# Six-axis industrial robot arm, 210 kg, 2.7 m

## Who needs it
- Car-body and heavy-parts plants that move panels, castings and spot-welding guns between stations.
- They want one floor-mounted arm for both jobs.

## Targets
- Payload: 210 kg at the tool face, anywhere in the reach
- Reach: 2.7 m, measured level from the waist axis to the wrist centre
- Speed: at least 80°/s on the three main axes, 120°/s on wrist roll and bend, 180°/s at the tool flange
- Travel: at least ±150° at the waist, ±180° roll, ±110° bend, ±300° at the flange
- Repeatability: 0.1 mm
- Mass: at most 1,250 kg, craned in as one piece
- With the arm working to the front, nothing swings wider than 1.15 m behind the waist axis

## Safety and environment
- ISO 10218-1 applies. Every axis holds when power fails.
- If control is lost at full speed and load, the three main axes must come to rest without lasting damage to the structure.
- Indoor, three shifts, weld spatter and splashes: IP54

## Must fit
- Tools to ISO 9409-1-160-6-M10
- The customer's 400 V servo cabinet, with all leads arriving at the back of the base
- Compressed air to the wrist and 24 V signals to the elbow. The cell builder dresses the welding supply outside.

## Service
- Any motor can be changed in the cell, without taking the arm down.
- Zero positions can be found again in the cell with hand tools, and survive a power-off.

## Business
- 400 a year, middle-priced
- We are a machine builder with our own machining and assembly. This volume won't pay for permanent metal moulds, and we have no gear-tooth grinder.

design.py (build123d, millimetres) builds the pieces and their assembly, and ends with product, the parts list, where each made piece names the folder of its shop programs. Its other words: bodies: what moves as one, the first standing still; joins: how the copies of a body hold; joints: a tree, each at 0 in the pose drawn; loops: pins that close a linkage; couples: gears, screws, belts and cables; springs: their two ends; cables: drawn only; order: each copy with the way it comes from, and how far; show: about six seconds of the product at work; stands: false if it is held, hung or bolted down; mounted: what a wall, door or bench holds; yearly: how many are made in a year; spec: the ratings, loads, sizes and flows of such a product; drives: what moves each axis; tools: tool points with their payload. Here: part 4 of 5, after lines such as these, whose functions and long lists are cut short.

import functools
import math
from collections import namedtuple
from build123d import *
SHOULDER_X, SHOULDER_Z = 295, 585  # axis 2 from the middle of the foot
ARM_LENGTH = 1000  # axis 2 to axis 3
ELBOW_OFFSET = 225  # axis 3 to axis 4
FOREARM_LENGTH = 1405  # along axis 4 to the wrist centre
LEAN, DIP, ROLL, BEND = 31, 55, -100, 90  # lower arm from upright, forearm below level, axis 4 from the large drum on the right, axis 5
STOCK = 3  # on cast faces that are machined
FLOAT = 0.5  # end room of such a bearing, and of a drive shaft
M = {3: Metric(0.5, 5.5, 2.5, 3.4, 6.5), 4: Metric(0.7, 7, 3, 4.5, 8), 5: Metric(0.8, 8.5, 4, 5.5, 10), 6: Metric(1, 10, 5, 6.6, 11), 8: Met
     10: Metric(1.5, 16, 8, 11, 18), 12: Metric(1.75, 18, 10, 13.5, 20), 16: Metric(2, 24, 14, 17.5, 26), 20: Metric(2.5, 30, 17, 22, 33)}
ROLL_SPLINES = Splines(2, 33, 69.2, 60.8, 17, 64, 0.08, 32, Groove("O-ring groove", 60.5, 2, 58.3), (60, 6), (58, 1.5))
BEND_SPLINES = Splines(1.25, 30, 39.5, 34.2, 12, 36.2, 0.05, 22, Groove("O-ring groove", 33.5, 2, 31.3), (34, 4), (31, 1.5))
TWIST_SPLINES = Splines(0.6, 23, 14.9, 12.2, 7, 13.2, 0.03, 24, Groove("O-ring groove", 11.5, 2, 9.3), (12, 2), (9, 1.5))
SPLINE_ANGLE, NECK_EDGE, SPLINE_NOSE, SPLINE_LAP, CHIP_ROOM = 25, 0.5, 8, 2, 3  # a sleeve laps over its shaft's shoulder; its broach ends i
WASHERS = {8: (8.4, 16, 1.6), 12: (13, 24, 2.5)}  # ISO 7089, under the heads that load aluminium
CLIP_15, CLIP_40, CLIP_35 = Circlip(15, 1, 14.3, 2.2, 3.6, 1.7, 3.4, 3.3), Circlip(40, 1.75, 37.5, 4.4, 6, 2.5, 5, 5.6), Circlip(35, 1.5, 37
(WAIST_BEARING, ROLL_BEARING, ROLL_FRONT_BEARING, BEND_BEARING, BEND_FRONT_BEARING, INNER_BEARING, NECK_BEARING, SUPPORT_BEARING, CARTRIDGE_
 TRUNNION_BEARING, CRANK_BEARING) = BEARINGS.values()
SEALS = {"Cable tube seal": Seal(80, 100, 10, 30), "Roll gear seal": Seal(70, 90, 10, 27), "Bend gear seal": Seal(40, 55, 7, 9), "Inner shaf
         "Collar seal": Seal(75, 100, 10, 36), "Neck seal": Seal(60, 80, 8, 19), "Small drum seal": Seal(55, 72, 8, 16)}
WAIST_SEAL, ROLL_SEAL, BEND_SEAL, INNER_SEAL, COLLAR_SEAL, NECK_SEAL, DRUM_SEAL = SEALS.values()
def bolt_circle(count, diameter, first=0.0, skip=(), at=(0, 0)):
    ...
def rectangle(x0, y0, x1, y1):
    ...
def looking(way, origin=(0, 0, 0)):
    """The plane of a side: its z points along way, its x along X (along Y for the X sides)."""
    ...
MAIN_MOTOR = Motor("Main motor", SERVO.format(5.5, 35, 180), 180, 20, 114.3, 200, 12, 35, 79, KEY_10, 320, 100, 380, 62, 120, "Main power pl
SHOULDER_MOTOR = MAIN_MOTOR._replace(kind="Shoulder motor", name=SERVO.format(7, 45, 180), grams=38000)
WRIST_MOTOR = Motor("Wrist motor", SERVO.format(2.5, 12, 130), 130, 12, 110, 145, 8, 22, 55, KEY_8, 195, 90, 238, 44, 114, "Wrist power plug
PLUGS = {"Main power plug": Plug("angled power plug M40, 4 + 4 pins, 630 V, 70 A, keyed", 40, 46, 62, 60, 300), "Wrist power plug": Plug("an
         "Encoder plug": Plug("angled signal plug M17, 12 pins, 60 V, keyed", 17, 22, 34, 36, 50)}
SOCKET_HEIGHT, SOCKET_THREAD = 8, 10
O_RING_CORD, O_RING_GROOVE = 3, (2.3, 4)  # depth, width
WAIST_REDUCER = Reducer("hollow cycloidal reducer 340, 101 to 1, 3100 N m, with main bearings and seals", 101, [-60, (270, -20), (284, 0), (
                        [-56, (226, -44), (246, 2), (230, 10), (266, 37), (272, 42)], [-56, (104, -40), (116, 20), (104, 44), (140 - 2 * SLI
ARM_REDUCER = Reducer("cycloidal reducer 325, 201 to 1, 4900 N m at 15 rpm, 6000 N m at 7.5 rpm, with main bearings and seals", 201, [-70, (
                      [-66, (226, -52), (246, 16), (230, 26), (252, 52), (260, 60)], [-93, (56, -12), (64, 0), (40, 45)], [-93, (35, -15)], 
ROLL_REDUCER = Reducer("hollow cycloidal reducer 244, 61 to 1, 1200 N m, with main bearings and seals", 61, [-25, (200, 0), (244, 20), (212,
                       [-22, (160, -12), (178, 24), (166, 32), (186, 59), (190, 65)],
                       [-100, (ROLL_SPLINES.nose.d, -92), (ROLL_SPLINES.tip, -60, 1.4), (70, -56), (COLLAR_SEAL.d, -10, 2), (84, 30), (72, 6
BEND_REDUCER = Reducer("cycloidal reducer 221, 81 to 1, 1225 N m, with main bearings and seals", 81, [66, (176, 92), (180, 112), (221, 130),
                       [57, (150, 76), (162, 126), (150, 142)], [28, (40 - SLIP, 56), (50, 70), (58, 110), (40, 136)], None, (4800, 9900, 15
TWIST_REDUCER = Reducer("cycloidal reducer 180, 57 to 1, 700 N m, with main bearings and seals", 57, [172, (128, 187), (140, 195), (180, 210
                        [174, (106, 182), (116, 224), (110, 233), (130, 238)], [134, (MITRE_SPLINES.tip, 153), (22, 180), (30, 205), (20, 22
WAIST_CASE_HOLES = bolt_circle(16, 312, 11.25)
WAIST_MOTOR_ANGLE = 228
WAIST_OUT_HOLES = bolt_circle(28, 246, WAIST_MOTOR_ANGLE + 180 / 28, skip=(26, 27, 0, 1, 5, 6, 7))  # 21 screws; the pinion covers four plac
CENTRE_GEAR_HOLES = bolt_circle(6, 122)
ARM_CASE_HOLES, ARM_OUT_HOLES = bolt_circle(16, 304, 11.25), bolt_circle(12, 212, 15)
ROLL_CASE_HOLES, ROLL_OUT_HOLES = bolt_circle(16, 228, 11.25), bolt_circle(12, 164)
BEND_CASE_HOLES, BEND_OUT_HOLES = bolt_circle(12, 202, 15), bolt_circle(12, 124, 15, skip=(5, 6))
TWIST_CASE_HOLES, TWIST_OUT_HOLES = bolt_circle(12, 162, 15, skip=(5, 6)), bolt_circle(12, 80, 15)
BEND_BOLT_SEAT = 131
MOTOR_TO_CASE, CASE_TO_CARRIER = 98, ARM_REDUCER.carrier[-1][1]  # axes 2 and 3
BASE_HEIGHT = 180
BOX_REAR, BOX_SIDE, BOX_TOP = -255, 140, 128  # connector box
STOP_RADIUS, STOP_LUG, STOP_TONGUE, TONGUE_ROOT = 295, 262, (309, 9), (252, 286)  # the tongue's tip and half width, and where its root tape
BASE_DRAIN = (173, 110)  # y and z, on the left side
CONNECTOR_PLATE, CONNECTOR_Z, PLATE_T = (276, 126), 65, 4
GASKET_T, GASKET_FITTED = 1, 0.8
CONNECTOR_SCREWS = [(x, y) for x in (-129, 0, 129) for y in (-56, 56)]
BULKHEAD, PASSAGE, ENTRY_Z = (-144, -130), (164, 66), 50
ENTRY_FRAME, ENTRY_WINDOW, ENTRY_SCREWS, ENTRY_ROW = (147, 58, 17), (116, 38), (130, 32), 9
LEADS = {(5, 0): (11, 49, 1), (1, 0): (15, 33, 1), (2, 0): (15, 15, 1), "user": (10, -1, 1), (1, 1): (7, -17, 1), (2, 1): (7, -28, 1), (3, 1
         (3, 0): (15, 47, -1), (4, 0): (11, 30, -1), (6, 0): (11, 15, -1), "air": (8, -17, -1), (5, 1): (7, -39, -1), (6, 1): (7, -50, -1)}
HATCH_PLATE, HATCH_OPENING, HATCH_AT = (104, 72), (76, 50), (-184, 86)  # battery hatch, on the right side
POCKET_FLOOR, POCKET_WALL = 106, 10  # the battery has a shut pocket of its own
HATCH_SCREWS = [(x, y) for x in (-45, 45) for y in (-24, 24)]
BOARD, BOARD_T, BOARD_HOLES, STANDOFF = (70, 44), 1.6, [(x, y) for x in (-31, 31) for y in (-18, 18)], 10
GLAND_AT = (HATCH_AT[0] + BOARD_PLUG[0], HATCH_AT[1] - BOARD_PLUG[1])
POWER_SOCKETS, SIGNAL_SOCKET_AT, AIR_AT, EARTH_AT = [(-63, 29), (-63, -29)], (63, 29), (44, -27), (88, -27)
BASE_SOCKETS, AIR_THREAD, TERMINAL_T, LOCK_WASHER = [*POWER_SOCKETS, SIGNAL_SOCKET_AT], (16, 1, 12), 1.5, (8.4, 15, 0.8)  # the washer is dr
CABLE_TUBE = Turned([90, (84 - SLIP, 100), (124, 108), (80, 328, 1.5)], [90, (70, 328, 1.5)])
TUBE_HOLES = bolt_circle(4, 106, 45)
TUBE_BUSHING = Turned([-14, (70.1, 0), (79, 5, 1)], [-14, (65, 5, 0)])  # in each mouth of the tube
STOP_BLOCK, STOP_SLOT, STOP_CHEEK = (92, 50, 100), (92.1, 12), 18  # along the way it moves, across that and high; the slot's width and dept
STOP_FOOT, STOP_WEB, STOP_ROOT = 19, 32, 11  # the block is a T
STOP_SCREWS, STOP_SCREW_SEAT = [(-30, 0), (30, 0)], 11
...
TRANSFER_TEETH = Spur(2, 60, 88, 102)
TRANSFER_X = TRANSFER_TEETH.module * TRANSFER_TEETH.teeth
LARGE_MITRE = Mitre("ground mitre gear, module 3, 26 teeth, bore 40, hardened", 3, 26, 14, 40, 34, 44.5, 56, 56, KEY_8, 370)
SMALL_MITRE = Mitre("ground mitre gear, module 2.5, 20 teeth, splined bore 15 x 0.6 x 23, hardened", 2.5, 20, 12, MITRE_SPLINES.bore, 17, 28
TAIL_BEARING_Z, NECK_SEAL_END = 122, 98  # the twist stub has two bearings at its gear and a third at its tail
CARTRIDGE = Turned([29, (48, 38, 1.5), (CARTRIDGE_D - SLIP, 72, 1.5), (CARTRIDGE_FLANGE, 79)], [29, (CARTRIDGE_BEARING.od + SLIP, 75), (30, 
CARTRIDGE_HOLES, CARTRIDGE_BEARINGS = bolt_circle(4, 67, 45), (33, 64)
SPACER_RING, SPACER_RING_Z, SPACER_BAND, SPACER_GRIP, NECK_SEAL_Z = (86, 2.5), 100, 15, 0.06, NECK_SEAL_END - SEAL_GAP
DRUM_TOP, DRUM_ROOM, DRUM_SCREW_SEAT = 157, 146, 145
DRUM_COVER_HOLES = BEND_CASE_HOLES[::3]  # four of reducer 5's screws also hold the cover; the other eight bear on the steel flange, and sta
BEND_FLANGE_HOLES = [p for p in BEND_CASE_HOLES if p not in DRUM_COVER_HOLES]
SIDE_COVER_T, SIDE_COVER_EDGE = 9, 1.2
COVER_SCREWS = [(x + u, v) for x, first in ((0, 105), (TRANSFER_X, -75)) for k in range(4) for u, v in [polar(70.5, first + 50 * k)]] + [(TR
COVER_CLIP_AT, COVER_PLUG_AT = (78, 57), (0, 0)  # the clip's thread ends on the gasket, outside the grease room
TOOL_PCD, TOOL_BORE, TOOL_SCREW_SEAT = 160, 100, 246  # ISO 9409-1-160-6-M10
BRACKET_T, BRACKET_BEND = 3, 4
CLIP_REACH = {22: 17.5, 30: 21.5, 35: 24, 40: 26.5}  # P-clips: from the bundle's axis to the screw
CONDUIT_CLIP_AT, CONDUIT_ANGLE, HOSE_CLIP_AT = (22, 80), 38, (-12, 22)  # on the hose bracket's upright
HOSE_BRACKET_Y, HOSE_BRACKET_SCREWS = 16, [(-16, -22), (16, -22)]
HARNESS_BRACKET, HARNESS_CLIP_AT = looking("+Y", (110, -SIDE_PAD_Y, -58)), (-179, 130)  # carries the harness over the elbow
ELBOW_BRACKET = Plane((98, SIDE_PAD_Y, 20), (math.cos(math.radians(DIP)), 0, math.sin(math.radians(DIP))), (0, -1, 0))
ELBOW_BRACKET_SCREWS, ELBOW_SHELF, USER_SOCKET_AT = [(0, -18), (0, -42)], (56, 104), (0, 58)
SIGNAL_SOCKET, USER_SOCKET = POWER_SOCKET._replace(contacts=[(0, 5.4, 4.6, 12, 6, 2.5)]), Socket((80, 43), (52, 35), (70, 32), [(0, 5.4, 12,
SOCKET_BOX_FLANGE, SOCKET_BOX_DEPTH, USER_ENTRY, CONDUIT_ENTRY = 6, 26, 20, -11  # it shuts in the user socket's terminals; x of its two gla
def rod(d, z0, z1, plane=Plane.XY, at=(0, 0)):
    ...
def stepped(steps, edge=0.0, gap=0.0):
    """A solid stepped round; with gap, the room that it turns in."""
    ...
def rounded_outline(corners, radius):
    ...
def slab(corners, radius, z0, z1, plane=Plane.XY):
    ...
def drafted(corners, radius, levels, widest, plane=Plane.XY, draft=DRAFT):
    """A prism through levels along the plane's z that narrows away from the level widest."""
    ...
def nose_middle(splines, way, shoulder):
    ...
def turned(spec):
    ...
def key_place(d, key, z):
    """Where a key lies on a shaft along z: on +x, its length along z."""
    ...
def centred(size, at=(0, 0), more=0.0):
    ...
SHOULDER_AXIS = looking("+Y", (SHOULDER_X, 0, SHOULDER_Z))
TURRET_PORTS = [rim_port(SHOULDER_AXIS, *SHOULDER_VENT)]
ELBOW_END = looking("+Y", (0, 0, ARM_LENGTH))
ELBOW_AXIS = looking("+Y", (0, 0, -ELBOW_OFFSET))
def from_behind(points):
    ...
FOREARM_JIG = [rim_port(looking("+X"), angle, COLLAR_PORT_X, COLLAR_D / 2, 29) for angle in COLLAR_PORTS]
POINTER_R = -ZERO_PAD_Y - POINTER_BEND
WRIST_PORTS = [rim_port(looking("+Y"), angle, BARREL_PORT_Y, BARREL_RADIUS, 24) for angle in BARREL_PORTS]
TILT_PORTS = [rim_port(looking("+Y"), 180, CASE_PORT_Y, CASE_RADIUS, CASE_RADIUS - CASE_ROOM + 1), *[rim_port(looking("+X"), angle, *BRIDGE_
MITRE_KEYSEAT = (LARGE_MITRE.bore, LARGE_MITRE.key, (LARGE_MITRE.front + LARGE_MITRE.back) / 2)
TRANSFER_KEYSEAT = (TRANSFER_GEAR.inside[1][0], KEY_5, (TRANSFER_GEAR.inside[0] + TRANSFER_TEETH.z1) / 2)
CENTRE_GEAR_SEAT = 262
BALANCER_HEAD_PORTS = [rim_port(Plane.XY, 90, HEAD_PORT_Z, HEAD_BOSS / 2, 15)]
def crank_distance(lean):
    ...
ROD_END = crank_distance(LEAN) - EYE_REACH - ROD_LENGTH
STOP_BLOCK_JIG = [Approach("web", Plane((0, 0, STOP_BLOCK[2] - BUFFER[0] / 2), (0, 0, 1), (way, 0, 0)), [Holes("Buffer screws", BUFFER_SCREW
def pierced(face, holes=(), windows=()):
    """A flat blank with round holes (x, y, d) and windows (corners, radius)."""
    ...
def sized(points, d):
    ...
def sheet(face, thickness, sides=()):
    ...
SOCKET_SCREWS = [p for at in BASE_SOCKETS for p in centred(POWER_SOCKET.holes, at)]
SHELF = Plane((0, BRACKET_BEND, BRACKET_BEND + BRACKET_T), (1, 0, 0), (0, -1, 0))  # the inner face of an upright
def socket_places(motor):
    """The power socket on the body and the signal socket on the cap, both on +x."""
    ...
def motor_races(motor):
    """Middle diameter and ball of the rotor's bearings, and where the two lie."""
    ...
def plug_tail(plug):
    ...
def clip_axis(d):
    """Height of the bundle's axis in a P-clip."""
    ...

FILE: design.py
def make_p_clip(d):
    """Band and liner as one: the bundle runs along y above x = 0, the screw is at +x."""
    with BuildPart() as clip:
        with BuildSketch(Plane.XZ):
            with Locations((0, clip_axis(d))):
                Circle(clip_axis(d))
            Rectangle(CLIP_REACH[d] + 7.5, 2, align=Align.MIN)
            with Locations((0, clip_axis(d))):
                Circle(d / 2, mode=Mode.SUBTRACT)
        extrude(amount=7.5, both=True)
        add(rod(6.4, 0, 2, at=(CLIP_REACH[d], 0)), mode=Mode.SUBTRACT)
        add(rod(11, 2, d + 6, at=(CLIP_REACH[d], 0)), mode=Mode.SUBTRACT)
    return clip.part


def socket_pivots(socket):
    """Of the locking lever, seen from the side."""
    return [(way * round(socket.cutout[0] / 3), -16) for way in (-1, 1)]


def make_socket(socket):
    """A bulkhead housing with its insert: the flange stands on z = 0, the terminals lie below."""
    inner = (socket.cutout[0] - 2, socket.cutout[1] - 2)
    with BuildPart() as housing:
        add(slab(centred(socket.flange), 4, 0, 4))
        add(slab(centred((socket.cutout[0] + 8, socket.flange[1])), 5, 4, 28))
        add(slab(centred(inner), 3, -18, 0))
        add(slab(centred(inner), 3, 20, 28), mode=Mode.SUBTRACT)
        for x, *grid, d in socket.contacts:
            with Locations(Pos(x, 0, 20)):
                with GridLocations(*grid):
                    Cylinder(d / 2, 12, mode=Mode.SUBTRACT)
        add([rod(M[4].clear, 0, 4, at=p) for p in centred(socket.holes)], mode=Mode.SUBTRACT)
        add([rod(6, -socket.flange[1] / 2 - 4, socket.flange[1] / 2 + 4, looking("+Y"), at) for at in socket_pivots(socket)])
    return housing.part


def make_hood():
    with BuildPart() as hood:
        add(drafted(centred((USER_SOCKET.cutout[0] + 8, USER_SOCKET.flange[1])), 6, (28, 72), 28, draft=5))
        add(stepped([72, (30, 80), (24, 98, 3)], 1))
        add(slab(centred((USER_SOCKET.cutout[0] - 2, USER_SOCKET.cutout[1] - 2)), 3, 22, 28))
        half, pivots = USER_SOCKET.flange[1] / 2, socket_pivots(USER_SOCKET)
        for way in ("+Y", "-Y"):  # the locking lever's two cheeks, shut
            side = looking(way)
            up = side.y_dir.Z
            add(slab(rectangle(-25, 8 * up, 25, 42 * up), 6, half + 0.3, half + 2.3, side))
            add([rod(6, half - 3, half + 4, side, (x, 35 * up)) for x, _ in pivots])
        add([rod(6.1, -half - 4, half + 4, looking("+Y"), at) for at in pivots], mode=Mode.SUBTRACT)
    return hood.part


def make_socket_box():
    """Its flange hangs from z = 0."""
    with BuildPart() as box:
        add(slab(centred(USER_SOCKET.flange), 4, -SOCKET_BOX_FLANGE, 0))
        add(slab(centred((USER_SOCKET.cutout[0] + 8, USER_SOCKET.flange[1])), 5, -SOCKET_BOX_DEPTH, 0))
        for x, d in ((USER_ENTRY, 10), (CONDUIT_ENTRY, 30)):
            add(Pos(x, 0, -SOCKET_BOX_DEPTH) * stepped([-12, (d + 7, 1)], 1))
            add(rod(d, -SOCKET_BOX_DEPTH - 12, 0, at=(x, 0)), mode=Mode.SUBTRACT)
        add(slab(centred(USER_SOCKET.cutout, more=1), 3, 3 - SOCKET_BOX_DEPTH, 0), mode=Mode.SUBTRACT)
        add([rod(4, -SOCKET_BOX_FLANGE, 0, at=p) for p in centred(USER_SOCKET.holes)], mode=Mode.SUBTRACT)
    return box.part


def make_tube_bushing():
    with BuildPart() as bushing:
        add(turned(TUBE_BUSHING))
        fillet(bushing.edges().group_by(Axis.Z)[-1].sort_by(SortBy.RADIUS)[0], TUBE_BUSHING.outside[-1][1])
    return bushing.part


def make_entry_frame():
    """Frame, gasket and grommets as one"""
    holes = sized(centred(ENTRY_SCREWS), M[5].clear) + [(y, -row * ENTRY_ROW, d) for d, y, row in LEADS.values()]
    return sheet(pierced(rounded_outline(centred(ENTRY_FRAME[:2]), 6), holes), ENTRY_FRAME[2])


def make_coupling(d):
    """A hose's end fitting along z, whose collar stops on its clip."""
    return stepped([-1.3 * d, (d, 8, 1.5), (d + 4, 1.5 * d, 2)], 0.5)


# ================================================================ where the links lie
TURRET = Location()
ARM = Pos(SHOULDER_X, 0, SHOULDER_Z) * Rot(0, LEAN, 0)
FORE = Pos((ARM * Pos(0, 0, ARM_LENGTH)).position) * Rot(0, DIP, 0) * Pos(0, 0, ELBOW_OFFSET)
WRIST = FORE * Pos(FOREARM_LENGTH, 0, 0) * Rot(ROLL + 180, 0, 0)
TILT = WRIST * Rot(0, BEND, 0)
CRANK_PIN = (ARM * Pos(CRANK_AT[0], BALANCER_Y, -CRANK_AT[1])).position
TRUNNION = Vector(TRUNNION_X, BALANCER_Y, TRUNNION_Z)
BALANCER = Plane(TRUNNION, Vector(0, 1, 0).cross(CRANK_PIN - TRUNNION), CRANK_PIN - TRUNNION).location
FLIP = Rot(180, 0, 0)


def on(frame, way, origin=(0, 0, 0)):
    return frame * looking(way, origin).location


def point(frame, *xyz):
    return [round(v, 4) for v in (frame * Pos(*xyz)).position]


def heading(frame, *xyz):
    return [round(v, 6) for v in (Vector(point(frame, *(1000 * v for v in xyz))) - Vector(point(frame, 0, 0, 0))).normalized()]


def up(frame, z):
    return frame * Pos(0, 0, z)


def meshed(gear, teeth, mate, mate_teeth, contact):
    """The mate turned so that its teeth lie in the gear's gaps, and its turns for one of the gear."""
    local = [(frame.inverse() * Pos(*contact)).position for frame in (gear, mate)]
    angles = [math.degrees(math.atan2(p.Y, p.X)) for p in local]
    ways = [Vector(heading(frame, -p.Y, p.X, 0)) for frame, p in zip((gear, mate), local)]
    sense = math.copysign(1, ways[0].dot(ways[1]))
    return mate * Rot(0, 0, angles[1] - (0.5 + sense * angles[0] * teeth / 360) * 360 / mate_teeth), sense * teeth / mate_teeth


def meshed_mitre(gear, mate, mitre):
    pitch = mitre.module * mitre.teeth / 2
    return meshed(gear, mitre.teeth, mate, mitre.teeth, Vector(point(gear, 0, 0, pitch)) + Vector(heading(mate, 0, 0, 1)) * pitch)


WAIST_CASE = up(TURRET, BASE_HEIGHT)
MOTOR_1 = Pos(*WAIST_MOTOR_AT, WAIST_MOTOR_Z) * Rot(0, 0, WAIST_MOTOR_ANGLE) * FLIP
ROTOR_1, WAIST_STAGE = meshed(TURRET, CENTRE_TEETH.teeth, MOTOR_1, WAIST_PINION_TEETH.teeth, (*polar(CENTRE_TEETH.module * CENTRE_TEETH.teeth / 2, WAIST_MOTOR_ANGLE), 250))
SHOULDER_CASE, ELBOW_CASE = up(SHOULDER_AXIS.location, SHOULDER_CASE_Y), up(FORE * ELBOW_AXIS.location, ELBOW_CASE_Y)
MOTOR_2, MOTOR_3 = up(SHOULDER_CASE, -MOTOR_TO_CASE) * Rot(0, 0, 90), up(ELBOW_CASE, -MOTOR_TO_CASE) * Rot(0, 0, 180)
SHAFTS = on(FORE, "+X")  # the three concentric shafts, each with a tooth of its splines toward the left
STUBS = on(FORE, "-X", (FOREARM_LENGTH, 0, 0))
WRIST_MOTORS = {axis: SHAFTS * Pos(*at, WRIST_MOTOR_X) * Rot(0, 0, 0 if axis == 6 else 180) for axis, at in MOTOR_AT.items()}
REAR_MESHES = {axis: meshed(SHAFTS, gear, WRIST_MOTORS[axis], pinion, point(SHAFTS, *polar(REAR_MODULE * gear / 2, MOTOR_ANGLES[axis]), GEAR_X[axis])) for axis, (pinion, gear) in REAR_TEETH.items()}
WRIST_ROTORS, REAR_STAGE = ({axis: mesh[k] for axis, mesh in REAR_MESHES.items()} for k in (0, 1))
LARGE_DRUM, SMALL_DRUM, TOOL_AXIS = on(TILT, "+Y"), on(TILT, "-Y"), on(TILT, "+X")
BEND_INPUT, BEND_SENSE = meshed_mitre(STUBS, on(WRIST, "+Y"), LARGE_MITRE)
CROSS_SHAFT, CROSS_SENSE = meshed_mitre(STUBS, SMALL_DRUM, SMALL_MITRE)
TRANSFER_SHAFT_AT, TRANSFER_SENSE = meshed(CROSS_SHAFT, TRANSFER_TEETH.teeth, SMALL_DRUM * Pos(TRANSFER_X, 0, 0), TRANSFER_TEETH.teeth, point(SMALL_DRUM, TRANSFER_X / 2, 0, TRANSFER_TEETH.z0))
TWIST_MITRE, TWIST_SENSE = meshed_mitre(TRANSFER_SHAFT_AT, up(TOOL_AXIS, TRANSFER_X), SMALL_MITRE)
TWIST_INPUT = up(TWIST_MITRE, -TRANSFER_X)

# ================================================================ the copies, in their order of assembly
PLACES, BODIES, JOINS, ORDER, SCREWS, O_RINGS, PLUG_TAILS = {}, {"base": []}, [], [], set(), set(), {}


def copies(piece, body, *places):
    names = [f"{piece}-{len(PLACES.get(piece, ())) + k + 1}" for k in range(len(places))]
    PLACES.setdefault(piece, []).extend(places)
    BODIES.setdefault(body, []).extend(names)
    return names


def latest(piece):
    return f"{piece}-{len(PLACES[piece])}"


def put(steps, names, frame=None, travel=0):
    """One step: the copies come in along the frame's z, from travel away."""
    steps.append({"put": names, **({"from": heading(frame, 0, 0, math.copysign(1, travel)), "travel": abs(travel)} if frame else {})})
    return names


def fit(steps, piece, body, place, travel=0):
    return put(steps, copies(piece, body, place), place if travel else None, travel)[0]


def join_group(steps, name, group, frame, travel):
    steps.append({"group": name, "steps": group})
    put(steps, ["@" + name], frame, travel)


def screw_in(steps, d, length, body, frame, points, z, sunk=0):
    """sunk: how deep the heads lie in a counterbore or recess."""
    SCREWS.add((d, length))
    return put(steps, copies(f"Screw M{d}x{length}", body, *[frame * Pos(*p, z) for p in points]), frame, length + sunk + 2)


def put_round(steps, piece, body, frame, points, z, travel):
    """Copies round a neck: each comes in from the side, then along the axis."""
    for p, name in zip(points, copies(piece, body, *[frame * Pos(*p, z) for p in points])):
        steps.append({"put": [name], "path": [[v * travel for v in heading(frame, 0, 0, 1)], [v * 120 for v in heading(frame, *p, 0)]]})


def screw_round(steps, d, length, body, frame, points, z):
    SCREWS.add((d, length))
    put_round(steps, f"Screw M{d}x{length}", body, frame, points, z, length + 2)


def plug_in(steps, body, frame, points, z):
    put(steps, copies("Grease plug", body, *[frame * Pos(*p, z) for p in points]), frame, 40)


def plug_rims(steps, body, frame, sides, level=None):
    for side in sides:
        plug_in(steps, body, frame * side.plane.location, [(0, 0)], level or side.cuts[0].top - 0.3)


def fit_bearing(steps, kind, place, travel, outer, inner):
    """outer and inner: the body that each ring turns with, and the copy that holds it and how. One ring is pressed;
    the other slides in, and is set with retaining compound where its seat turns against the load."""
    rings = copies(f"{kind} outer ring", outer[0], place) + copies(f"{kind} inner ring", inner[0], place)
    JOINS.extend([ring, *seat] for ring, (_, *seat) in zip(rings, (outer, inner)) if seat)
    return put(steps, rings, place, travel)


def fit_seal(steps, kind, body, place, travel, seat):
    JOINS.append([fit(steps, kind, body, place, travel), latest(seat), "press"])


def fit_o_ring(steps, size, body, place, travel):
    O_RINGS.add(size)
    fit(steps, "O-ring {}x{}".format(*size), body, place, travel)


def fit_spline_rings(steps, splines, body, shoulder):
    """The two O-rings of a floating spline, stretched over a fitting sleeve; its teeth lie along the z of its shoulder."""
    fit_o_ring(steps, splines.neck_ring, body, up(shoulder, splines.neck_ring[1] / 2), 150)
    fit_o_ring(steps, splines.nose_ring, body, up(shoulder, nose_middle(splines, 1, 0)), 150)


def fit_key(steps, shaft, seat, body, place):
    """Keys and the hubs over them are set with retaining compound."""
    key = seat[1]
    JOINS.append([fit(steps, f"Key {key.w}x{key.h}x{key.length}", body, place * key_place(*seat).location, 12), latest(shaft), "glue"])

def fit_stop(place):
    fit(ORDER, "Stop block", "lower arm", place, 30)
    screw_in(ORDER, 16, 35, "lower arm", place, STOP_SCREWS, STOP_SCREW_SEAT, STOP_BLOCK[2] - STOP_SCREW_SEAT)
    for side in STOP_BLOCK_JIG:
        face = up(place * side.plane.location, STOP_WEB / 2)
        fit(ORDER, "Buffer", "lower arm", face, 14)
        screw_in(ORDER, 6, 12, "lower arm", face, BUFFER_SCREWS, BUFFER_PLATE, BUFFER[2] - BUFFER_PLATE)


def fit_circlip(steps, clip, body, place, z, travel, seat):
    JOINS.append([fit(steps, f"Circlip {clip.d}", body, up(place, z), travel), latest(seat), "snap"])


def fit_mitre(steps, shaft, mitre, body, place):
    if mitre.key:
        fit_key(steps, shaft, MITRE_KEYSEAT, body, place)
    gear = fit(steps, "Large mitre gear" if mitre is LARGE_MITRE else "Small mitre gear", body, place, -35)
    JOINS.append([gear, latest(shaft), "glue"])
    clip = CLIP_40 if mitre is LARGE_MITRE else CLIP_15
    fit_circlip(steps, clip, body, place, mitre.front - clip.t, -12, shaft)
    return gear


def reducer_unit(kind, case, carrier, drive):
    """The three parts of a reducer, each with its body and place."""
    return [copies(f"{kind} reducer {part}", *where)[0] for part, where in (("case", case), ("carrier", carrier), ("input", drive))]


def motor_unit(motor, body, place, rotor_body, rotor_place, ball_bodies=()):
    kind, rows = motor.kind, motor_races(motor)[2]
    names = copies(f"{kind} case", body, place) + copies(f"{kind} rotor", rotor_body, rotor_place)
    names += [copies(f"{kind} {part}", body, place)[0] for part in ("stator", "brake", "encoder")]
    return names + [copies(f"{kind} balls", owner, up(place, z))[0] for z, owner in zip(rows, (*ball_bodies, body, body))]


def fit_motor(steps, axis, body, place, rotor_place, pinion=None, ball_bodies=(), tails=(0, 90)):
    """A motor with its pinion, O-ring, screws and plugs; gives its case, rotor and pinion."""
    motor, rotor_body = {1: MAIN_MOTOR, 2: SHOULDER_MOTOR, 3: MAIN_MOTOR}.get(axis, WRIST_MOTOR), f"rotor {axis}"
    size, washer, end_screw, flange_screw = ("Main", MAIN_WASHER, 30, 35) if axis < 4 else ("Wrist", WRIST_WASHER, 25, 25)
    group, unit = [], motor_unit(motor, body, place, rotor_body, rotor_place, ball_bodies)
    put(group, unit)
    fit(group, f"{size} motor O-ring", body, up(place, -O_RING_GROOVE[0] / 2), 100)
    if pinion:
        pinion = fit(group, pinion, rotor_body, rotor_place, 90)
        fit(group, f"{size} pinion washer", rotor_body, up(rotor_place, motor.reach + 2), 40)
        screw_in(group, motor.screw, end_screw, rotor_body, rotor_place, [(0, 0)], motor.reach + 2 + washer.outside[1][1])
    join_group(steps, f"motor {axis}", group, place, -110)
    screw_in(steps, motor.screw, flange_screw, body, place * FLIP, bolt_circle(4, motor.pcd, 45), motor.plate)
    for (name, socket), turn in zip(socket_places(motor).items(), tails):
        seat = up(place * socket.location, SOCKET_HEIGHT) * Rot(0, 0, turn)
        fit(steps, name, body, seat, 14)
        PLUG_TAILS[axis, name == "Encoder plug"] = (body, point(seat, PLUGS[name].tail, 0, plug_tail(PLUGS[name])), heading(seat, -1, 0, 0))
    return unit[0], unit[1], pinion


def fit_clip(steps, d, body, screw_place, length, coupling=None, nut_at=None, way_in=(), sunk=0):
    """A P-clip by its screw's place; gives the place of the bundle's axis, which runs along that place's z."""
    place = screw_place * Pos(-CLIP_REACH[d], 0, 0)
    axis = on(place, "+Y", (0, 0, clip_axis(d)))
    clip = fit(steps, f"P-clip {d}", body, place, 0 if way_in else 30)
    if way_in:
        steps[-1]["path"] = way_in
    if coupling:
        JOINS.append([clip, fit(steps, coupling, body, axis, 2 * d), "clamp"])
    screw_in(steps, 6, length, body, screw_place, [(0, 0)], 2, sunk)
    if nut_at is not None:
        fit(steps, "Nut M6", body, up(screw_place, nut_at) * FLIP, 15)
    return axis


# Cap screws are class 12.9, nuts class 10. All threads but the earth's are set with thread-locker, which also seals the through threads of the entry frame and of the cartridge on axis 5.
# The grease plugs take sealant, and the metal faces of reducers, cable tube, motor plate, cartridges and drum cover a liquid gasket. None of these is drawn
# base and axis 1
fit(ORDER, "Base", "base", TURRET)
REAR_FACE, HATCH_FACE = Plane((BOX_REAR, 0, CONNECTOR_Z), (0, -1, 0), (-1, 0, 0)).location, on(TURRET, "-Y", (HATCH_AT[0], -BOX_SIDE - GASKET_FITTED, HATCH_AT[1]))
steps = []
fit(steps, "Cable tube", "base", TURRET)
JOINS.extend([fit(steps, "Tube bushing", "base", mouth, 20), "Cable tube-1", "press"] for mouth in (up(TURRET, CABLE_TUBE.outside[0]) * FLIP, up(TURRET, CABLE_TUBE.outside[-1][1])))
join_group(ORDER, "cable tube", steps, TURRET, 120)
screw_in(ORDER, 6, 16, "base", TURRET, TUBE_HOLES, CABLE_TUBE.outside[2][1])
BULKHEAD_FACE = on(TURRET, "-X", (BULKHEAD[0], 0, ENTRY_Z))
fit(ORDER, "Entry frame", "base", BULKHEAD_FACE, 125)
screw_in(ORDER, 5, 30, "base", BULKHEAD_FACE, centred(ENTRY_SCREWS), ENTRY_FRAME[2], 100)
plug_in(ORDER, "base", on(TURRET, "+Y"), [(0, -BASE_DRAIN[1])], BASE_DRAIN[0] - 1.5)
REDUCER_1 = put(ORDER, reducer_unit("Waist", ("base", WAIST_CASE), ("turret", WAIST_CASE), ("centre gear", WAIST_CASE)), TURRET, 230)
screw_in(ORDER, 12, 45, "base", WAIST_CASE, WAIST_CASE_HOLES, WAIST_REDUCER.case[3][1])
fit(ORDER, "Centre gear", "centre gear", TURRET, 100)
screw_in(ORDER, 6, 30, "centre gear", TURRET, CENTRE_GEAR_HOLES, CENTRE_GEAR_SEAT)
fit_bearing(ORDER, "Waist bearing", up(TURRET, WAIST_BEARING_Z), 70, ["turret"], ("centre gear", "Centre gear-1", "press"))
steps = []
fit(steps, "Turret", "turret", TURRET)
fit(steps, "Stop post", "stop post", Pos(-STOP_RADIUS, 0, 0), -85)
POST_AXIS = on(TURRET, "+X", (-STOP_RADIUS, 0, POST_PIVOT))
JOINS.append([fit(steps, "Post dowel", "turret", up(POST_AXIS, -POST_DOWEL[1] / 2), -90), "Turret-1", "press"])
join_group(ORDER, "turret", steps, TURRET, 130)
screw_in(ORDER, 12, 60, "turret", TURRET, WAIST_OUT_HOLES, TURRET_BOLT_SEAT, 600)
fit_seal(ORDER, "Cable tube seal", "turret", up(TURRET, DECK) * FLIP, -30, "Turret")
plug_in(ORDER, "turret", TURRET, [DECK_PLUG_AT], DECK)
put(ORDER, copies("Eye bolt", "turret", *[Pos(*at) for at in EYE_BOLTS]), TURRET, 35)
DECK_CLIP = fit_clip(ORDER, 40, "turret", Pos(*DECK_CLIP_AT, DECK), 12)
fit_clip(ORDER, 30, "turret", Plane((CLIP_PAD_X, CLIP_PAD_Y, RIB_HOLE_AT[1] + CLIP_REACH[30]), (0, 0, 1), (-1, 0, 0)).location, 12, sunk=CLIP_PAD_X)
DRIVE_1 = fit_motor(ORDER, 1, "turret", MOTOR_1, ROTOR_1, "Waist pinion")

# axis 2 and the lower arm
ARM_HUB, ARM_TOP = on(ARM, "+Y"), ARM * ELBOW_END.location
REDUCER_2 = put(ORDER, reducer_unit("Arm", ("turret", SHOULDER_CASE), ("lower arm", up(ARM_HUB, SHOULDER_CASE_Y)), ("rotor 2", up(MOTOR_2, MOTOR_TO_CASE))), SHOULDER_CASE, 180)
screw_in(ORDER, 12, 45, "turret", SHOULDER_CASE, ARM_CASE_HOLES, ARM_REDUCER.case[3][1])
plug_in(ORDER, "turret", on(TURRET, "-Y", SHOULDER_AXIS.origin), SHOULDER_PORTS, -SHOULDER_MOTOR_Y)
plug_rims(ORDER, "turret", TURRET, TURRET_PORTS, VENT_PLUG)
DRIVE_2 = fit_motor(ORDER, 2, "turret", MOTOR_2, MOTOR_2, tails=(0, -90))
put(ORDER, copies("Lower arm", "lower arm", ARM), ARM_HUB, 60)
screw_in(ORDER, 16, 60, "lower arm", ARM_HUB, ARM_OUT_HOLES, SHOULDER_SEAT + HUB_PLATE)
THROUGH_WINDOW = [[v * far for v in heading(ARM, *move)] for move, far in (((0, -1, 0), 30), ((1, 0, 0), 10), ((0, 0, 1), WINDOW_Z - SMALL_WINDOW_Z), ((0, -1, 0), 200))]
ARM_CLIP = fit_clip(ORDER, 40, "lower arm", on(ARM, "-Y", (ARM_CLIP_AT[0], ARM_CLIP_Y, SMALL_WINDOW_Z)), 12, way_in=THROUGH_WINDOW)
fit_stop(on(ARM, "-Y", (0, STOP_PAD_Y, STOP_BLOCK_Z)))
fit_stop(on(ARM, "-Y", (0, ELBOW_STOP_Y, ARM_LENGTH)) * Rot(0, 0, 180 - ELBOW_STOP_ANGLE) * Pos(0, ELBOW_STOP_RADIUS, 0))

# balancer: its springs are squeezed in a press, and a split spacer on the rod keeps them so until the three pins are in; neither is drawn
steps, can, plate, eye = [], [], [], []
CAN, SPRING_SEAT, EYE = up(BALANCER, CAN_FRONT - CAN_LENGTH), up(BALANCER, ROD_END - ROD_SEAT), up(BALANCER, crank_distance(LEAN))
fit(can, "Balancer can", "balancer", CAN)
JOINS.extend([fit(can, piece, "balancer", BALANCER, 290), "Balancer can-1", "weld"] for piece in ("Trunnion collar", "Balancer head"))  # MAG, all round
join_group(steps, "can", can, None, 0)
JOINS.append([fit(steps, "Bush", "balancer", up(BALANCER, CAN_FRONT), 70), "Balancer head-1", "press"])
fit_seal(steps, "Rod wiper", "balancer", up(BALANCER, HEAD_FRONT - WIPER.w), 15, "Balancer head")
plug_rims(steps, "balancer", BALANCER, BALANCER_HEAD_PORTS)
put(steps, copies("Tie rod", "balancer", *[BALANCER * Pos(*p, INNER_SEAT - SPRING_STEP + TIE_DEPTH) for p in TIE_HOLES]), BALANCER, -CAN_LENGTH)
SPRINGS = {"Inner spring": INNER_SPRING, "Outer spring": OUTER_SPRING}
for name, spring in SPRINGS.items():
    fit(steps, name, "balancer", up(BALANCER, ROD_END - spring.seat), -750)
fit(plate, "Spring plate", "balancer rod", SPRING_SEAT)
JOINS.append([fit(plate, "Guide ring", "balancer rod", SPRING_SEAT, -25), "Spring plate-1", "press"])
join_group(steps, "spring plate", plate, BALANCER, -180)
fit(eye, "Rod eye", "balancer rod", EYE)
fit(eye, "Balancer rod", "balancer rod", up(BALANCER, ROD_END), -45)
fit_bearing(eye, "Crank bearing", up(on(EYE, "-Y"), -CRANK_BEARING.w / 2), 45, ("balancer rod", "Rod eye-1", "glue"), ["lower arm"])  # set with retaining compound, against its shoulder
join_group(steps, "rod and eye", eye, BALANCER, 700)
screw_in(steps, 20, 50, "balancer rod", SPRING_SEAT * FLIP, [(0, 0)], -ROD_SCREW_SEAT, 130)
fit(steps, "Balancer cap", "balancer", CAN, -45)
put(steps, copies("Nut M16", "balancer", *[CAN * Pos(*p, -CAP_T) * FLIP for p in TIE_HOLES]), BALANCER, -30)
TRUNNIONS = [on(TURRET, way, TRUNNION) for way in ("+Y", "-Y")]
for place in TRUNNIONS:
    fit_bearing(steps, "Trunnion bearing", up(place, TRUNNION_SEAT), 30, ("balancer", "Trunnion collar-1", "press"), ["turret"])
join_group(ORDER, "balancer", steps, TURRET, 250)
for place in TRUNNIONS:
    fit(ORDER, "Trunnion pin", "turret", place, 75)
    screw_in(ORDER, 6, 20, "turret", place, PIN_SCREWS, EAR_PIN.outside[-1][1])
CRANK_SEAT = ARM_HUB * Pos(*CRANK_AT, CRANK_FACE)
fit(ORDER, "Crank pin", "lower arm", CRANK_SEAT, 90)
screw_in(ORDER, 12, 100, "lower arm", CRANK_SEAT, [(0, 0)], CRANK_SCREW_SEAT, 40)

# axis 3 and the elbow, with the wrist's spur gears
steps = []
fit(steps, "Elbow housing", "upper arm", FORE)
REDUCER_3 = put(steps, reducer_unit("Arm", ("upper arm", ELBOW_CASE), ("lower arm", up(ARM_TOP, ELBOW_CASE_Y)), ("rotor 3", up(MOTOR_3, MOTOR_TO_CASE))), ELBOW_CASE, 120)
screw_in(steps, 12, 45, "upper arm", ELBOW_CASE, ARM_CASE_HOLES, ARM_REDUCER.case[3][1])
plug_in(steps, "upper arm", on(FORE, "-Y"), ELBOW_PORTS, STOCK - ELBOW_MOTOR_Y)
plug_in(steps, "upper arm", SHAFTS, GEARBOX_PORTS, GEARBOX_FRONT)
DRIVE_3 = fit_motor(steps, 3, "upper arm", MOTOR_3, MOTOR_3, tails=(0, 90))
# each gear carries its own bearings, and the seal that runs on the next one; the roll gear's seal is pressed in from the nose
NEXT_SEALS = {"Roll gear": ("Bend gear seal", BEND_SEAL_X, -90), "Bend gear": ("Inner shaft seal", INNER_SEAL_X, 30)}
IN_HOUSING, IN_ROLL_GEAR = ("upper arm", "Elbow housing-1", "glue"), ("roll shaft", "Roll gear-1", "glue")
for name, body, bearings in (("Roll gear", "roll shaft", [("Roll gear bearing", ROLL_BEARING_X, 115, *IN_HOUSING), ("Roll front bearing", ROLL_FRONT_X, 75, *IN_HOUSING)]),
                             ("Bend gear", "bend shaft", [("Bend gear bearing", GEAR_X[4], 100, *IN_ROLL_GEAR), ("Bend front bearing", BEND_FRONT_X, 60, *IN_ROLL_GEAR)]),
                             ("Twist gear", "twist shaft", [("Inner shaft bearing", GEAR_X[5], 65, "bend shaft", "Bend gear-1", "glue"), ("Inner shaft bearing", GEARBOX_X - INNER_BEARING.w, -15, "upper arm")])):
    group = []
    gear = fit(group, name, body, SHAFTS)
    for kind, x, travel, *outer in bearings:
        fit_bearing(group, kind, up(SHAFTS, x), travel, outer, (body, gear, "press"))
    if name in NEXT_SEALS:
        kind, x, travel = NEXT_SEALS[name]
        fit_seal(group, kind, body, up(SHAFTS, x + SEALS[kind].w) * FLIP, travel, name)
    join_group(steps, body, group, SHAFTS, -185)
fit_seal(steps, "Roll gear seal", "upper arm", up(SHAFTS, ROLL_SEAL_X + ROLL_SEAL.w) * FLIP, -60, "Elbow housing")
for splines, body, x in ((TWIST_SPLINES, "twist shaft", TWIST_SHOULDER), (BEND_SPLINES, "bend shaft", BEND_SHOULDER), (ROLL_SPLINES, "roll shaft", ROLL_SHOULDER)):
    fit_spline_rings(steps, splines, body, up(SHAFTS, x))
JOINS.append([fit(steps, "Dowel", "upper arm", SHAFTS * Pos(*FOREARM_DOWEL, NOSE_X - 12), 20), "Elbow housing-1", "press"])
JOINS.extend([dowel, "Elbow housing-1", "press"] for dowel in put(steps, copies("Dowel", "upper arm", *[SHAFTS * Pos(*p, GEARBOX_X - 8) for p in PLATE_DOWELS]), SHAFTS, -20))
put(steps, copies("Motor plate", "upper arm", FORE), SHAFTS, -230)
screw_in(steps, 8, 30, "upper arm", on(FORE, "-X"), from_behind(PLATE_SCREWS), -WRIST_MOTOR_X - PLATE_SCREW_SEAT)
DRIVE_4 = fit_motor(steps, 4, "upper arm", WRIST_MOTORS[4], WRIST_ROTORS[4], "Roll pinion", tails=(-50, -90))
DRIVE_5 = fit_motor(steps, 5, "upper arm", WRIST_MOTORS[5], WRIST_ROTORS[5], "Bend pinion", ["motor 5 balls"], tails=(-50, -90))
DRIVE_6 = fit_motor(steps, 6, "upper arm", WRIST_MOTORS[6], WRIST_ROTORS[6], "Twist pinion", ["motor 6 front balls", "motor 6 rear balls"], tails=(90, 90))
join_group(ORDER, "elbow", steps, ARM_TOP, -60)
screw_in(ORDER, 16, 60, "lower arm", ARM_TOP, ARM_OUT_HOLES, ELBOW_SEAT + HUB_PLATE)

# the drive shafts, their sleeves packed with grease, go on their gears' splines in full view, with the nose turned up; then the forearm goes over them, and axis 4 on that
for kind, shaft in (("Twist", TWIST_SHAFT), ("Bend", BEND_SHAFT), ("Roll", ROLL_SHAFT)):
    steps, body = [], f"{kind.lower()} shaft"
    tube = fit(steps, f"{kind} tube", body, SHAFTS)
    JOINS.extend([fit(steps, f"{kind} sleeve", body, place, -20), tube, "weld"] for place in (up(SHAFTS, shaft.x0), up(SHAFTS, shaft.x1) * FLIP))
    join_group(ORDER, f"{kind.lower()} tube", steps, SHAFTS, 1200)
put(ORDER, copies("Forearm", "upper arm", FORE), SHAFTS, 1150)
put_round(ORDER, "Washer M12", "upper arm", SHAFTS, FOREARM_HOLES, NOSE_X + FOREARM_FLANGE, 3)
screw_round(ORDER, 12, 45, "upper arm", SHAFTS, FOREARM_HOLES, NOSE_X + FOREARM_FLANGE + WASHERS[12][2])
fit_seal(ORDER, "Collar seal", "upper arm", up(SHAFTS, COLLAR_WALL[1] - COLLAR_SEAL.w), 230, "Forearm")
plug_rims(ORDER, "upper arm", FORE, FOREARM_JIG)
COLLAR = up(SHAFTS, COLLAR_X)
steps = []
REDUCER_4 = put(steps, reducer_unit("Roll", ("upper arm", COLLAR), ("wrist", up(on(WRIST, "+X"), COLLAR_X - FOREARM_LENGTH)), ("roll shaft", COLLAR)))
fit_spline_rings(steps, ROLL_SPLINES, "roll shaft", up(SHAFTS, ROLL_SHAFT.x1 - SPLINE_LAP) * FLIP)
join_group(ORDER, "reducer 4", steps, SHAFTS, 280)
screw_in(ORDER, 8, 35, "upper arm", COLLAR, ROLL_CASE_HOLES, ROLL_REDUCER.case[2][1])

# wrist body with the two stub shafts
steps, outer, inner, spacer = [], [], [], []
STUB_SEATS = ("bend shaft", "Bend stub shaft-1", "glue"), ("twist shaft", "Twist stub shaft-1", "press")
fit(inner, "Twist stub shaft", "twist shaft", STUBS)
fit_bearing(inner, "Inner shaft bearing", up(STUBS, SMALL_MITRE.back + INNER_BEARING.w), -40, *STUB_SEATS)
nose = up(STUBS, SMALL_MITRE.back)
NOSE_BEARING = put(inner, [copies(f"Nose bearing {part}", body, nose)[0] for part, body in (("outer ring", "bend shaft"), ("balls", "nose bearing balls"), ("inner ring", "twist shaft"))], nose, -35)
JOINS += [[NOSE_BEARING[0], "Bend stub shaft-1", "glue"], [NOSE_BEARING[2], "Twist stub shaft-1", "press"]]
TWIST_PINION_MITRE = fit_mitre(inner, "Twist stub shaft", SMALL_MITRE, "twist shaft", STUBS)
fit(outer, "Bend stub shaft", "bend shaft", STUBS)
fit_bearing(outer, "Neck bearing", up(STUBS, -NECK_BEARING_X), -70, ["wrist"], ("bend shaft", "Bend stub shaft-1", "press"))
BEND_PINION_MITRE = fit_mitre(outer, "Bend stub shaft", LARGE_MITRE, "bend shaft", STUBS)
join_group(outer, "inner stub", inner, STUBS, -180)
fit_bearing(outer, "Inner shaft bearing", up(STUBS, TAIL_BEARING_Z), 60, *STUB_SEATS)
fit_seal(outer, "Inner shaft seal", "bend shaft", up(STUBS, TAIL_BEARING_Z + INNER_BEARING.w + FLOAT + INNER_SEAL.w) * FLIP, -55, "Bend stub shaft")
fit_spline_rings(outer, BEND_SPLINES, "bend shaft", up(STUBS, STUB_SHOULDERS[0]))
fit_spline_rings(outer, TWIST_SPLINES, "twist shaft", up(STUBS, STUB_SHOULDERS[1]))
fit(steps, "Wrist body", "wrist", WRIST)
join_group(steps, "stub shafts", outer, STUBS, 200)
JOINS.append([fit(spacer, "Neck spacer", "wrist", STUBS), "Wrist body-1", "press"])
fit_seal(spacer, "Neck seal", "wrist", up(STUBS, NECK_SEAL_Z) * FLIP, 15, "Neck spacer")
fit_o_ring(spacer, SPACER_RING, "wrist", up(STUBS, SPACER_RING_Z), -20)
join_group(steps, "neck spacer", spacer, STUBS, 125)
fit_bearing(steps, "Support bearing", up(on(WRIST, "-Y"), -SUPPORT_SEAT), 25, ("wrist", "Wrist body-1", "press"), ["tilt"])
fit_seal(steps, "Small drum seal", "wrist", up(on(WRIST, "+Y"), BARREL_END), -15, "Wrist body")
plug_rims(steps, "wrist", WRIST, WRIST_PORTS)
join_group(ORDER, "wrist body", steps, SHAFTS, 125)
screw_round(ORDER, 10, 35, "wrist", on(WRIST, "+X"), ROLL_OUT_HOLES, WRIST_SEAT + WRIST_FLANGE)
POINTER = WRIST * Plane((WRIST_SEAT + WRIST_FLANGE + ZERO_T, POINTER_R, 0), (0, 0, 1), (-1, 0, 0)).location
fit(ORDER, "Zero pointer", "wrist", POINTER, -70)
screw_in(ORDER, 3, 6, "wrist", POINTER * Rot(0, 180, 0), POINTER_SCREWS, 0)

# tilt housing and axis 5
put(ORDER, copies("Tilt housing", "tilt", TILT), TOOL_AXIS, 230)
plug_rims(ORDER, "tilt", TILT, TILT_PORTS[:1])
plug_rims(ORDER, "tilt", TILT, TILT_PORTS[1:], BRIDGE_PORT[2])
steps = []
REDUCER_5 = put(steps, reducer_unit("Bend", ("tilt", LARGE_DRUM), ("wrist", on(WRIST, "+Y")), ("bend input", BEND_INPUT)))
BEND_WHEEL_MITRE = fit_mitre(steps, "Bend reducer input", LARGE_MITRE, "bend input", BEND_INPUT)
join_group(ORDER, "reducer 5", steps, LARGE_DRUM, 100)
screw_in(ORDER, 10, 90, "wrist", on(WRIST, "+Y"), BEND_OUT_HOLES, BEND_BOLT_SEAT)
screw_in(ORDER, 8, 35, "tilt", LARGE_DRUM, BEND_FLANGE_HOLES, BEND_REDUCER.case[3][1])
fit(ORDER, "Drum cover", "tilt", LARGE_DRUM, 40)
put(ORDER, copies("Washer M8", "tilt", *[LARGE_DRUM * Pos(*p, DRUM_SCREW_SEAT) for p in DRUM_COVER_HOLES]), LARGE_DRUM, 15)
screw_in(ORDER, 8, 50, "tilt", LARGE_DRUM, DRUM_COVER_HOLES, DRUM_SCREW_SEAT + WASHERS[8][2], 15)
plug_in(ORDER, "tilt", LARGE_DRUM, [(0, 0)], DRUM_TOP)

# the two cartridges in the small drum, and axis 6
CARTRIDGE_GEARS = {}
for body, x, shaft_place in (("cross shaft", 0, CROSS_SHAFT), ("transfer shaft", TRANSFER_X, TRANSFER_SHAFT_AT)):
    steps, inner, place = [], [], SMALL_DRUM * Pos(x, 0, 0)
    fit(steps, "Cartridge", "tilt", place)
    shaft = fit(inner, "Transfer shaft", body, shaft_place)
    for z, travel in zip(CARTRIDGE_BEARINGS, (-35, 45)):
        fit_bearing(inner, "Cartridge bearing", up(place, z), travel, ["tilt"], (body, shaft, "press"))
    fit_key(inner, "Transfer shaft", TRANSFER_KEYSEAT, body, shaft_place)
    join_group(steps, body, inner, place, -85)
    fit_circlip(steps, CLIP_35, "tilt", place, CARTRIDGE.grooves[0][1], -25, "Cartridge")
    mitre = fit_mitre(steps, "Transfer shaft", SMALL_MITRE, body, shaft_place)
    join_group(ORDER, body + " cartridge", steps, place, 105)
    screw_in(ORDER, 5, 16, "tilt", place, CARTRIDGE_HOLES, CARTRIDGE.outside[-1][1])
    CARTRIDGE_GEARS[body] = mitre, fit(ORDER, "Transfer gear", body, shaft_place, 45)
    JOINS.append([latest("Transfer gear"), shaft, "glue"])
    fit_circlip(ORDER, CLIP_15, body, shaft_place, TRANSFER_TEETH.z1, 12, "Transfer shaft")

COVER = up(SMALL_DRUM, GASKET_FITTED - CASE_Y[0])
fit(ORDER, "Side gasket", "tilt", up(COVER, -GASKET_FITTED), 10)
fit(ORDER, "Side cover", "tilt", COVER, 20)
screw_in(ORDER, 5, 20, "tilt", COVER, COVER_SCREWS, SIDE_COVER_T)
plug_in(ORDER, "tilt", COVER, [COVER_PLUG_AT], SIDE_COVER_T)
steps = []
REDUCER_6 = put(steps, reducer_unit("Twist", ("tilt", TOOL_AXIS), ("flange", TOOL_AXIS), ("twist input", TWIST_INPUT)))
TWIST_WHEEL_MITRE = fit_mitre(steps, "Twist reducer input", SMALL_MITRE, "twist input", TWIST_MITRE)
join_group(ORDER, "reducer 6", steps, TOOL_AXIS, 80)
screw_in(ORDER, 8, 25, "tilt", TOOL_AXIS, TWIST_CASE_HOLES, TWIST_REDUCER.case[3][1])
fit(ORDER, "Tool flange", "flange", TOOL_AXIS, 20)
screw_in(ORDER, 10, 25, "flange", TOOL_AXIS, TWIST_OUT_HOLES, TOOL_SCREW_SEAT)

# brackets, clips, connectors and the battery
ZERO = on(FORE, "-Y", (ZERO_AT, ZERO_PAD_Y, 0))
fit(ORDER, "Zero plate", "upper arm", ZERO, 10)
screw_in(ORDER, 3, 6, "upper arm", ZERO, ZERO_SCREWS, ZERO_T)
HOSE_FOOT, SHELF_FOOT = FORE * Pos(HOSE_PADS[0][0], HOSE_BRACKET_Y, HOSE_PADS[0][1]), FORE * ELBOW_BRACKET.location
fit(ORDER, "Hose bracket", "upper arm", HOSE_FOOT, 20)
screw_in(ORDER, 8, 12, "upper arm", HOSE_FOOT, HOSE_BRACKET_SCREWS, BRACKET_T)
UPRIGHT = HOSE_FOOT * SHELF.location
CONDUIT_END = fit_clip(ORDER, 35, "upper arm", UPRIGHT * Pos(*CONDUIT_CLIP_AT, 0) * Rot(0, 0, CONDUIT_ANGLE - 90), 12, "Conduit plug", -BRACKET_T)
HOSE_START = fit_clip(ORDER, 22, "upper arm", UPRIGHT * Pos(*HOSE_CLIP_AT, -BRACKET_T) * FLIP * Rot(0, 0, -90), 12, "Hose coupling", -BRACKET_T)
HOSE_MIDDLE = fit_clip(ORDER, 22, "upper arm", FORE * Pos(HOSE_PADS[1][0], 0, HOSE_PADS[1][1]) * Rot(0, 0, -90), 12)
HOSE_END = fit_clip(ORDER, 22, "tilt", COVER * Pos(*COVER_CLIP_AT, SIDE_COVER_T) * Rot(0, 0, 90), 10, "Hose coupling")
HARNESS_FOOT = FORE * HARNESS_BRACKET.location
fit(ORDER, "Harness bracket", "upper arm", HARNESS_FOOT, 20)
screw_in(ORDER, 8, 12, "upper arm", HARNESS_FOOT, HOSE_BRACKET_SCREWS, BRACKET_T)
ELBOW_CLIP = fit_clip(ORDER, 40, "upper arm", HARNESS_FOOT * SHELF.location * Pos(*HARNESS_CLIP_AT, 0), 12, nut_at=-BRACKET_T)
fit(ORDER, "Elbow bracket", "upper arm", SHELF_FOOT, 20)
screw_in(ORDER, 8, 12, "upper arm", SHELF_FOOT, ELBOW_BRACKET_SCREWS, BRACKET_T)
USER = SHELF_FOOT * SHELF.location * Pos(*USER_SOCKET_AT, 0) * Rot(0, 0, 90)
put(ORDER, copies("User socket", "upper arm", USER) + copies("User hood", "upper arm", USER), USER, 25)
fit(ORDER, "Socket box", "upper arm", up(USER, -BRACKET_T), -20)
screw_in(ORDER, 4, 12, "upper arm", USER, centred(USER_SOCKET.holes), 4)
GLAND = on(TURRET, "+Y", (GLAND_AT[0], POCKET_WALL - POCKET_FLOOR, GLAND_AT[1]))
fit(ORDER, "Cable gland", "base", GLAND, 12)
fit(ORDER, "Connector gasket", "base", REAR_FACE, 10)
steps, CONNECTORS = [], up(REAR_FACE, GASKET_FITTED)
EARTH = CONNECTORS * Pos(*EARTH_AT, 0)  # a stud: the harness's earth lead lies under its head, the cabinet's under its nut
fit(steps, "Connector plate", "base", CONNECTORS)
fit(steps, "Earth terminal", "base", EARTH * FLIP, 10)
fit(steps, "Lock washer", "base", up(EARTH * FLIP, TERMINAL_T), 10)
screw_in(steps, 8, 16, "base", EARTH * FLIP, [(0, 0)], TERMINAL_T + LOCK_WASHER[2])
for piece, z in (("Earth terminal", 0), ("Lock washer", TERMINAL_T), ("Nut M8", TERMINAL_T + LOCK_WASHER[2])):
    fit(steps, piece, "base", up(EARTH, PLATE_T + z), 15)
join_group(ORDER, "connector plate", steps, CONNECTORS, 20)
screw_in(ORDER, 6, 12, "base", CONNECTORS, CONNECTOR_SCREWS, PLATE_T)
put(ORDER, copies("Power socket", "base", *[CONNECTORS * Pos(*at, PLATE_T) for at in POWER_SOCKETS]), CONNECTORS, 30)
fit(ORDER, "Signal socket", "base", CONNECTORS * Pos(*SIGNAL_SOCKET_AT, PLATE_T), 30)
fit(ORDER, "Air fitting", "base", CONNECTORS * Pos(*AIR_AT, PLATE_T), 20)
screw_in(ORDER, 4, 8, "base", CONNECTORS, SOCKET_SCREWS, PLATE_T + 4)
fit(ORDER, "Hatch gasket", "base", up(HATCH_FACE, -GASKET_FITTED), 10)
steps, BOARD_AT = [], up(HATCH_FACE * FLIP, STANDOFF)
fit(steps, "Battery hatch", "base", HATCH_FACE)
JOINS.extend([stud, "Battery hatch-1", "press"] for stud in put(steps, copies("Clinch stud", "base", *[HATCH_FACE * FLIP * Pos(*p, -BRACKET_T) for p in BOARD_HOLES]), HATCH_FACE, 12))
put(steps, copies("Standoff", "base", *[HATCH_FACE * FLIP * Pos(*p, 0) for p in BOARD_HOLES]), BOARD_AT, 10)
fit(steps, "Battery board", "base", BOARD_AT, 10)
screw_in(steps, 3, 6, "base", BOARD_AT, BOARD_HOLES, BOARD_T)
join_group(ORDER, "battery", steps, HATCH_FACE, 45)
screw_in(ORDER, 5, 10, "base", HATCH_FACE, HATCH_SCREWS, BRACKET_T)

# ================================================================ harness
# The cabinet holds the isolator, the fuses, the brakes' 24 V supply and six drives (380 V, three phases), whose two safe-torque-off channels its stop
# buttons and the gate of the fenced cell open. Their outputs arrive at two power sockets, each with six contacts of 70 A and four of 40 A: nine phases
# and an earth. The signal socket takes the brakes' and sensors' pairs (24), the encoders (24) and the user's leads (16) on 64 of its 72 pins; air has a
# fitting of its own. Each motor is earthed through its cable's fourth core, and the castings through the stud beside that fitting.
#   motors 1 and 3: 400 V, 15 A rated, 45 A peak; motor 2: 19 A, 57 A; a 15 mm cable each, 4 x 4 mm2, with pairs for the brake (24 V, 1.5 A) and the winding's sensor
#   motors 4 to 6: 400 V, 7 A rated, 21 A peak; an 11 mm cable each, 4 x 1.5 mm2, with pairs for the brake (24 V, 1 A) and the sensor
#   encoders 1 to 6: 5 V, 0.15 A; a 7 mm cable each, whose battery pair (3.6 V, 30 uA) joins the board's lead at the signal socket
#   user: 24 V, 2 A; a 10 mm cable to the socket on the elbow; an 8 mm air line (6 bar) feeds the hose that runs to the wrist
# Axis 1 twists the leads between the base's entry frame and the turret's two clips, 0.6 to 0.7 m: under 300 degrees a metre, in robot cable rated for 360.
# Each cable is drawn whole to one socket; the bundle's sleeve and the battery lead's spare loop in its pocket are left out
def way(body, frame, *rows):
    return [(body, point(frame, *row[:3]), heading(frame, *row[3:])) for row in rows]


def beside(path, u, v):
    """A cable's own way, u and v off the middle of its bundle."""
    side, out = Vector(0, 1, 0), []
    for body, at, along in path:
        along = Vector(along)
        side = (side - along * side.dot(along)).normalized()
        out.append((body, [round(c, 1) for c in Vector(at) + side * u + along.cross(side) * v], list(along)))
    return out


def clip_way(body, axis, sense=1, z=0):
    return way(body, axis, (0, 0, z, 0, 0, sense))


WAIST_WAY = way("base", TURRET, (0, 0, 100, 0, 0, 1)) + way("turret", TURRET, (0, 0, 335, 0, 0, 1))
ARM_WAY = (way("turret", TURRET, (-42, 42, 384, -0.3, 1, 0.1), (-28, 135, 362, 0.45, 0.85, -0.3)) + clip_way("turret", DECK_CLIP) + way("turret", TURRET, (68, 315, 368, 0.65, 0.5, 0.55), (185, 338, 510, 0.65, 0, 0.75))
           + way("lower arm", ARM, (-5, 255, 0, 0.2, -1, 0.1), (0, 140, 80, 0, -0.15, 1), (-8, 205, 195, -0.1, 0.65, 0.75)) + clip_way("lower arm", ARM_CLIP)
           + way("lower arm", ARM, (-8, 225, 450, 0, -0.3, 1), (0, 185, 620, 0, 0, 1), (0, 240, 830, 0, 0.3, 1), (0, 310, 985, 0, 0.7, 0.7))
           + way("upper arm", FORE, (-55, 350, -110, -0.4, -0.1, 1)) + clip_way("upper arm", ELBOW_CLIP, -1, 10) + clip_way("upper arm", ELBOW_CLIP, -1, -10))
UNDER_MOTORS = way("upper arm", FORE, (-150, 172, -8, -0.7, -0.7, 0.1), (-205, 100, -28, -0.3, -1, -0.3), (-215, 30, -52, 0, -1, -0.5))  # outside the sweep of the stop block
ORANGE, GREY = "#d9703c rubber", "#7d877a rubber"
LOOSE_LEADS = {(1, 0): (-22, 8), (2, 0): (-22, -8), (1, 1): (-13, 21), (2, 1): (-13, -21)}  # their places in the cable tube, beside the bundle
BUNDLE = {(3, 0): (0, 0), **{key: polar((max(CLIP_REACH) - LEADS[key][0]) / 2, angle) for key, angle in (
    ((4, 0), 0), ((5, 0), 48), ((6, 0), 96), ("user", 141), ("air", 180), ((3, 1), 213), ((4, 1), 245), ((5, 1), 277), ((6, 1), 309))}}
SOCKET_LEADS = [(POWER_SOCKETS[0], [(5, 0), (1, 0), (2, 0)], 22), (POWER_SOCKETS[1], [(3, 0), (4, 0), (6, 0)], 22), (SIGNAL_SOCKET_AT, ["user", *((axis, 1) for axis in range(1, 7))], 9)]


def by_pedestal(forward, higher):
    """Through the pedestal's clip and the hole in the rib, so far off their middle."""
    x, z = CLIP_PAD_X - clip_axis(30) + forward, RIB_HOLE_AT[1] + higher
    return way("turret", TURRET, (x, CLIP_PAD_Y + 8, z, 0, -1, 0), (x, -212, z, 0, -1, 0))


def into_socket_box(x, sense):
    return way("upper arm", USER, *[(x, 0, z, 0, 0, sense) for z in (-42, -18)[::sense]])


def round_motor_3(y, x):
    """Under the elbow motor and up over its front, y along it and x clear of its middle."""
    z = -ELBOW_OFFSET
    return way("upper arm", FORE, (-x - 90, -5, z + 90, 0.3, -0.2, -1), (-x - 30, -25, z - 60, 0.5, -0.2, -1), (0, -40, z - x - 22, 1, -0.1, 0), (x, -90, z - 55, 0, -0.8, 0.6), (x, y + 40, z - 15, 0, -1, 0.1), (x, y, z + 50, -0.1, 0, 1), (40, y + 30, z + x, -1, 0.6, 0.1))
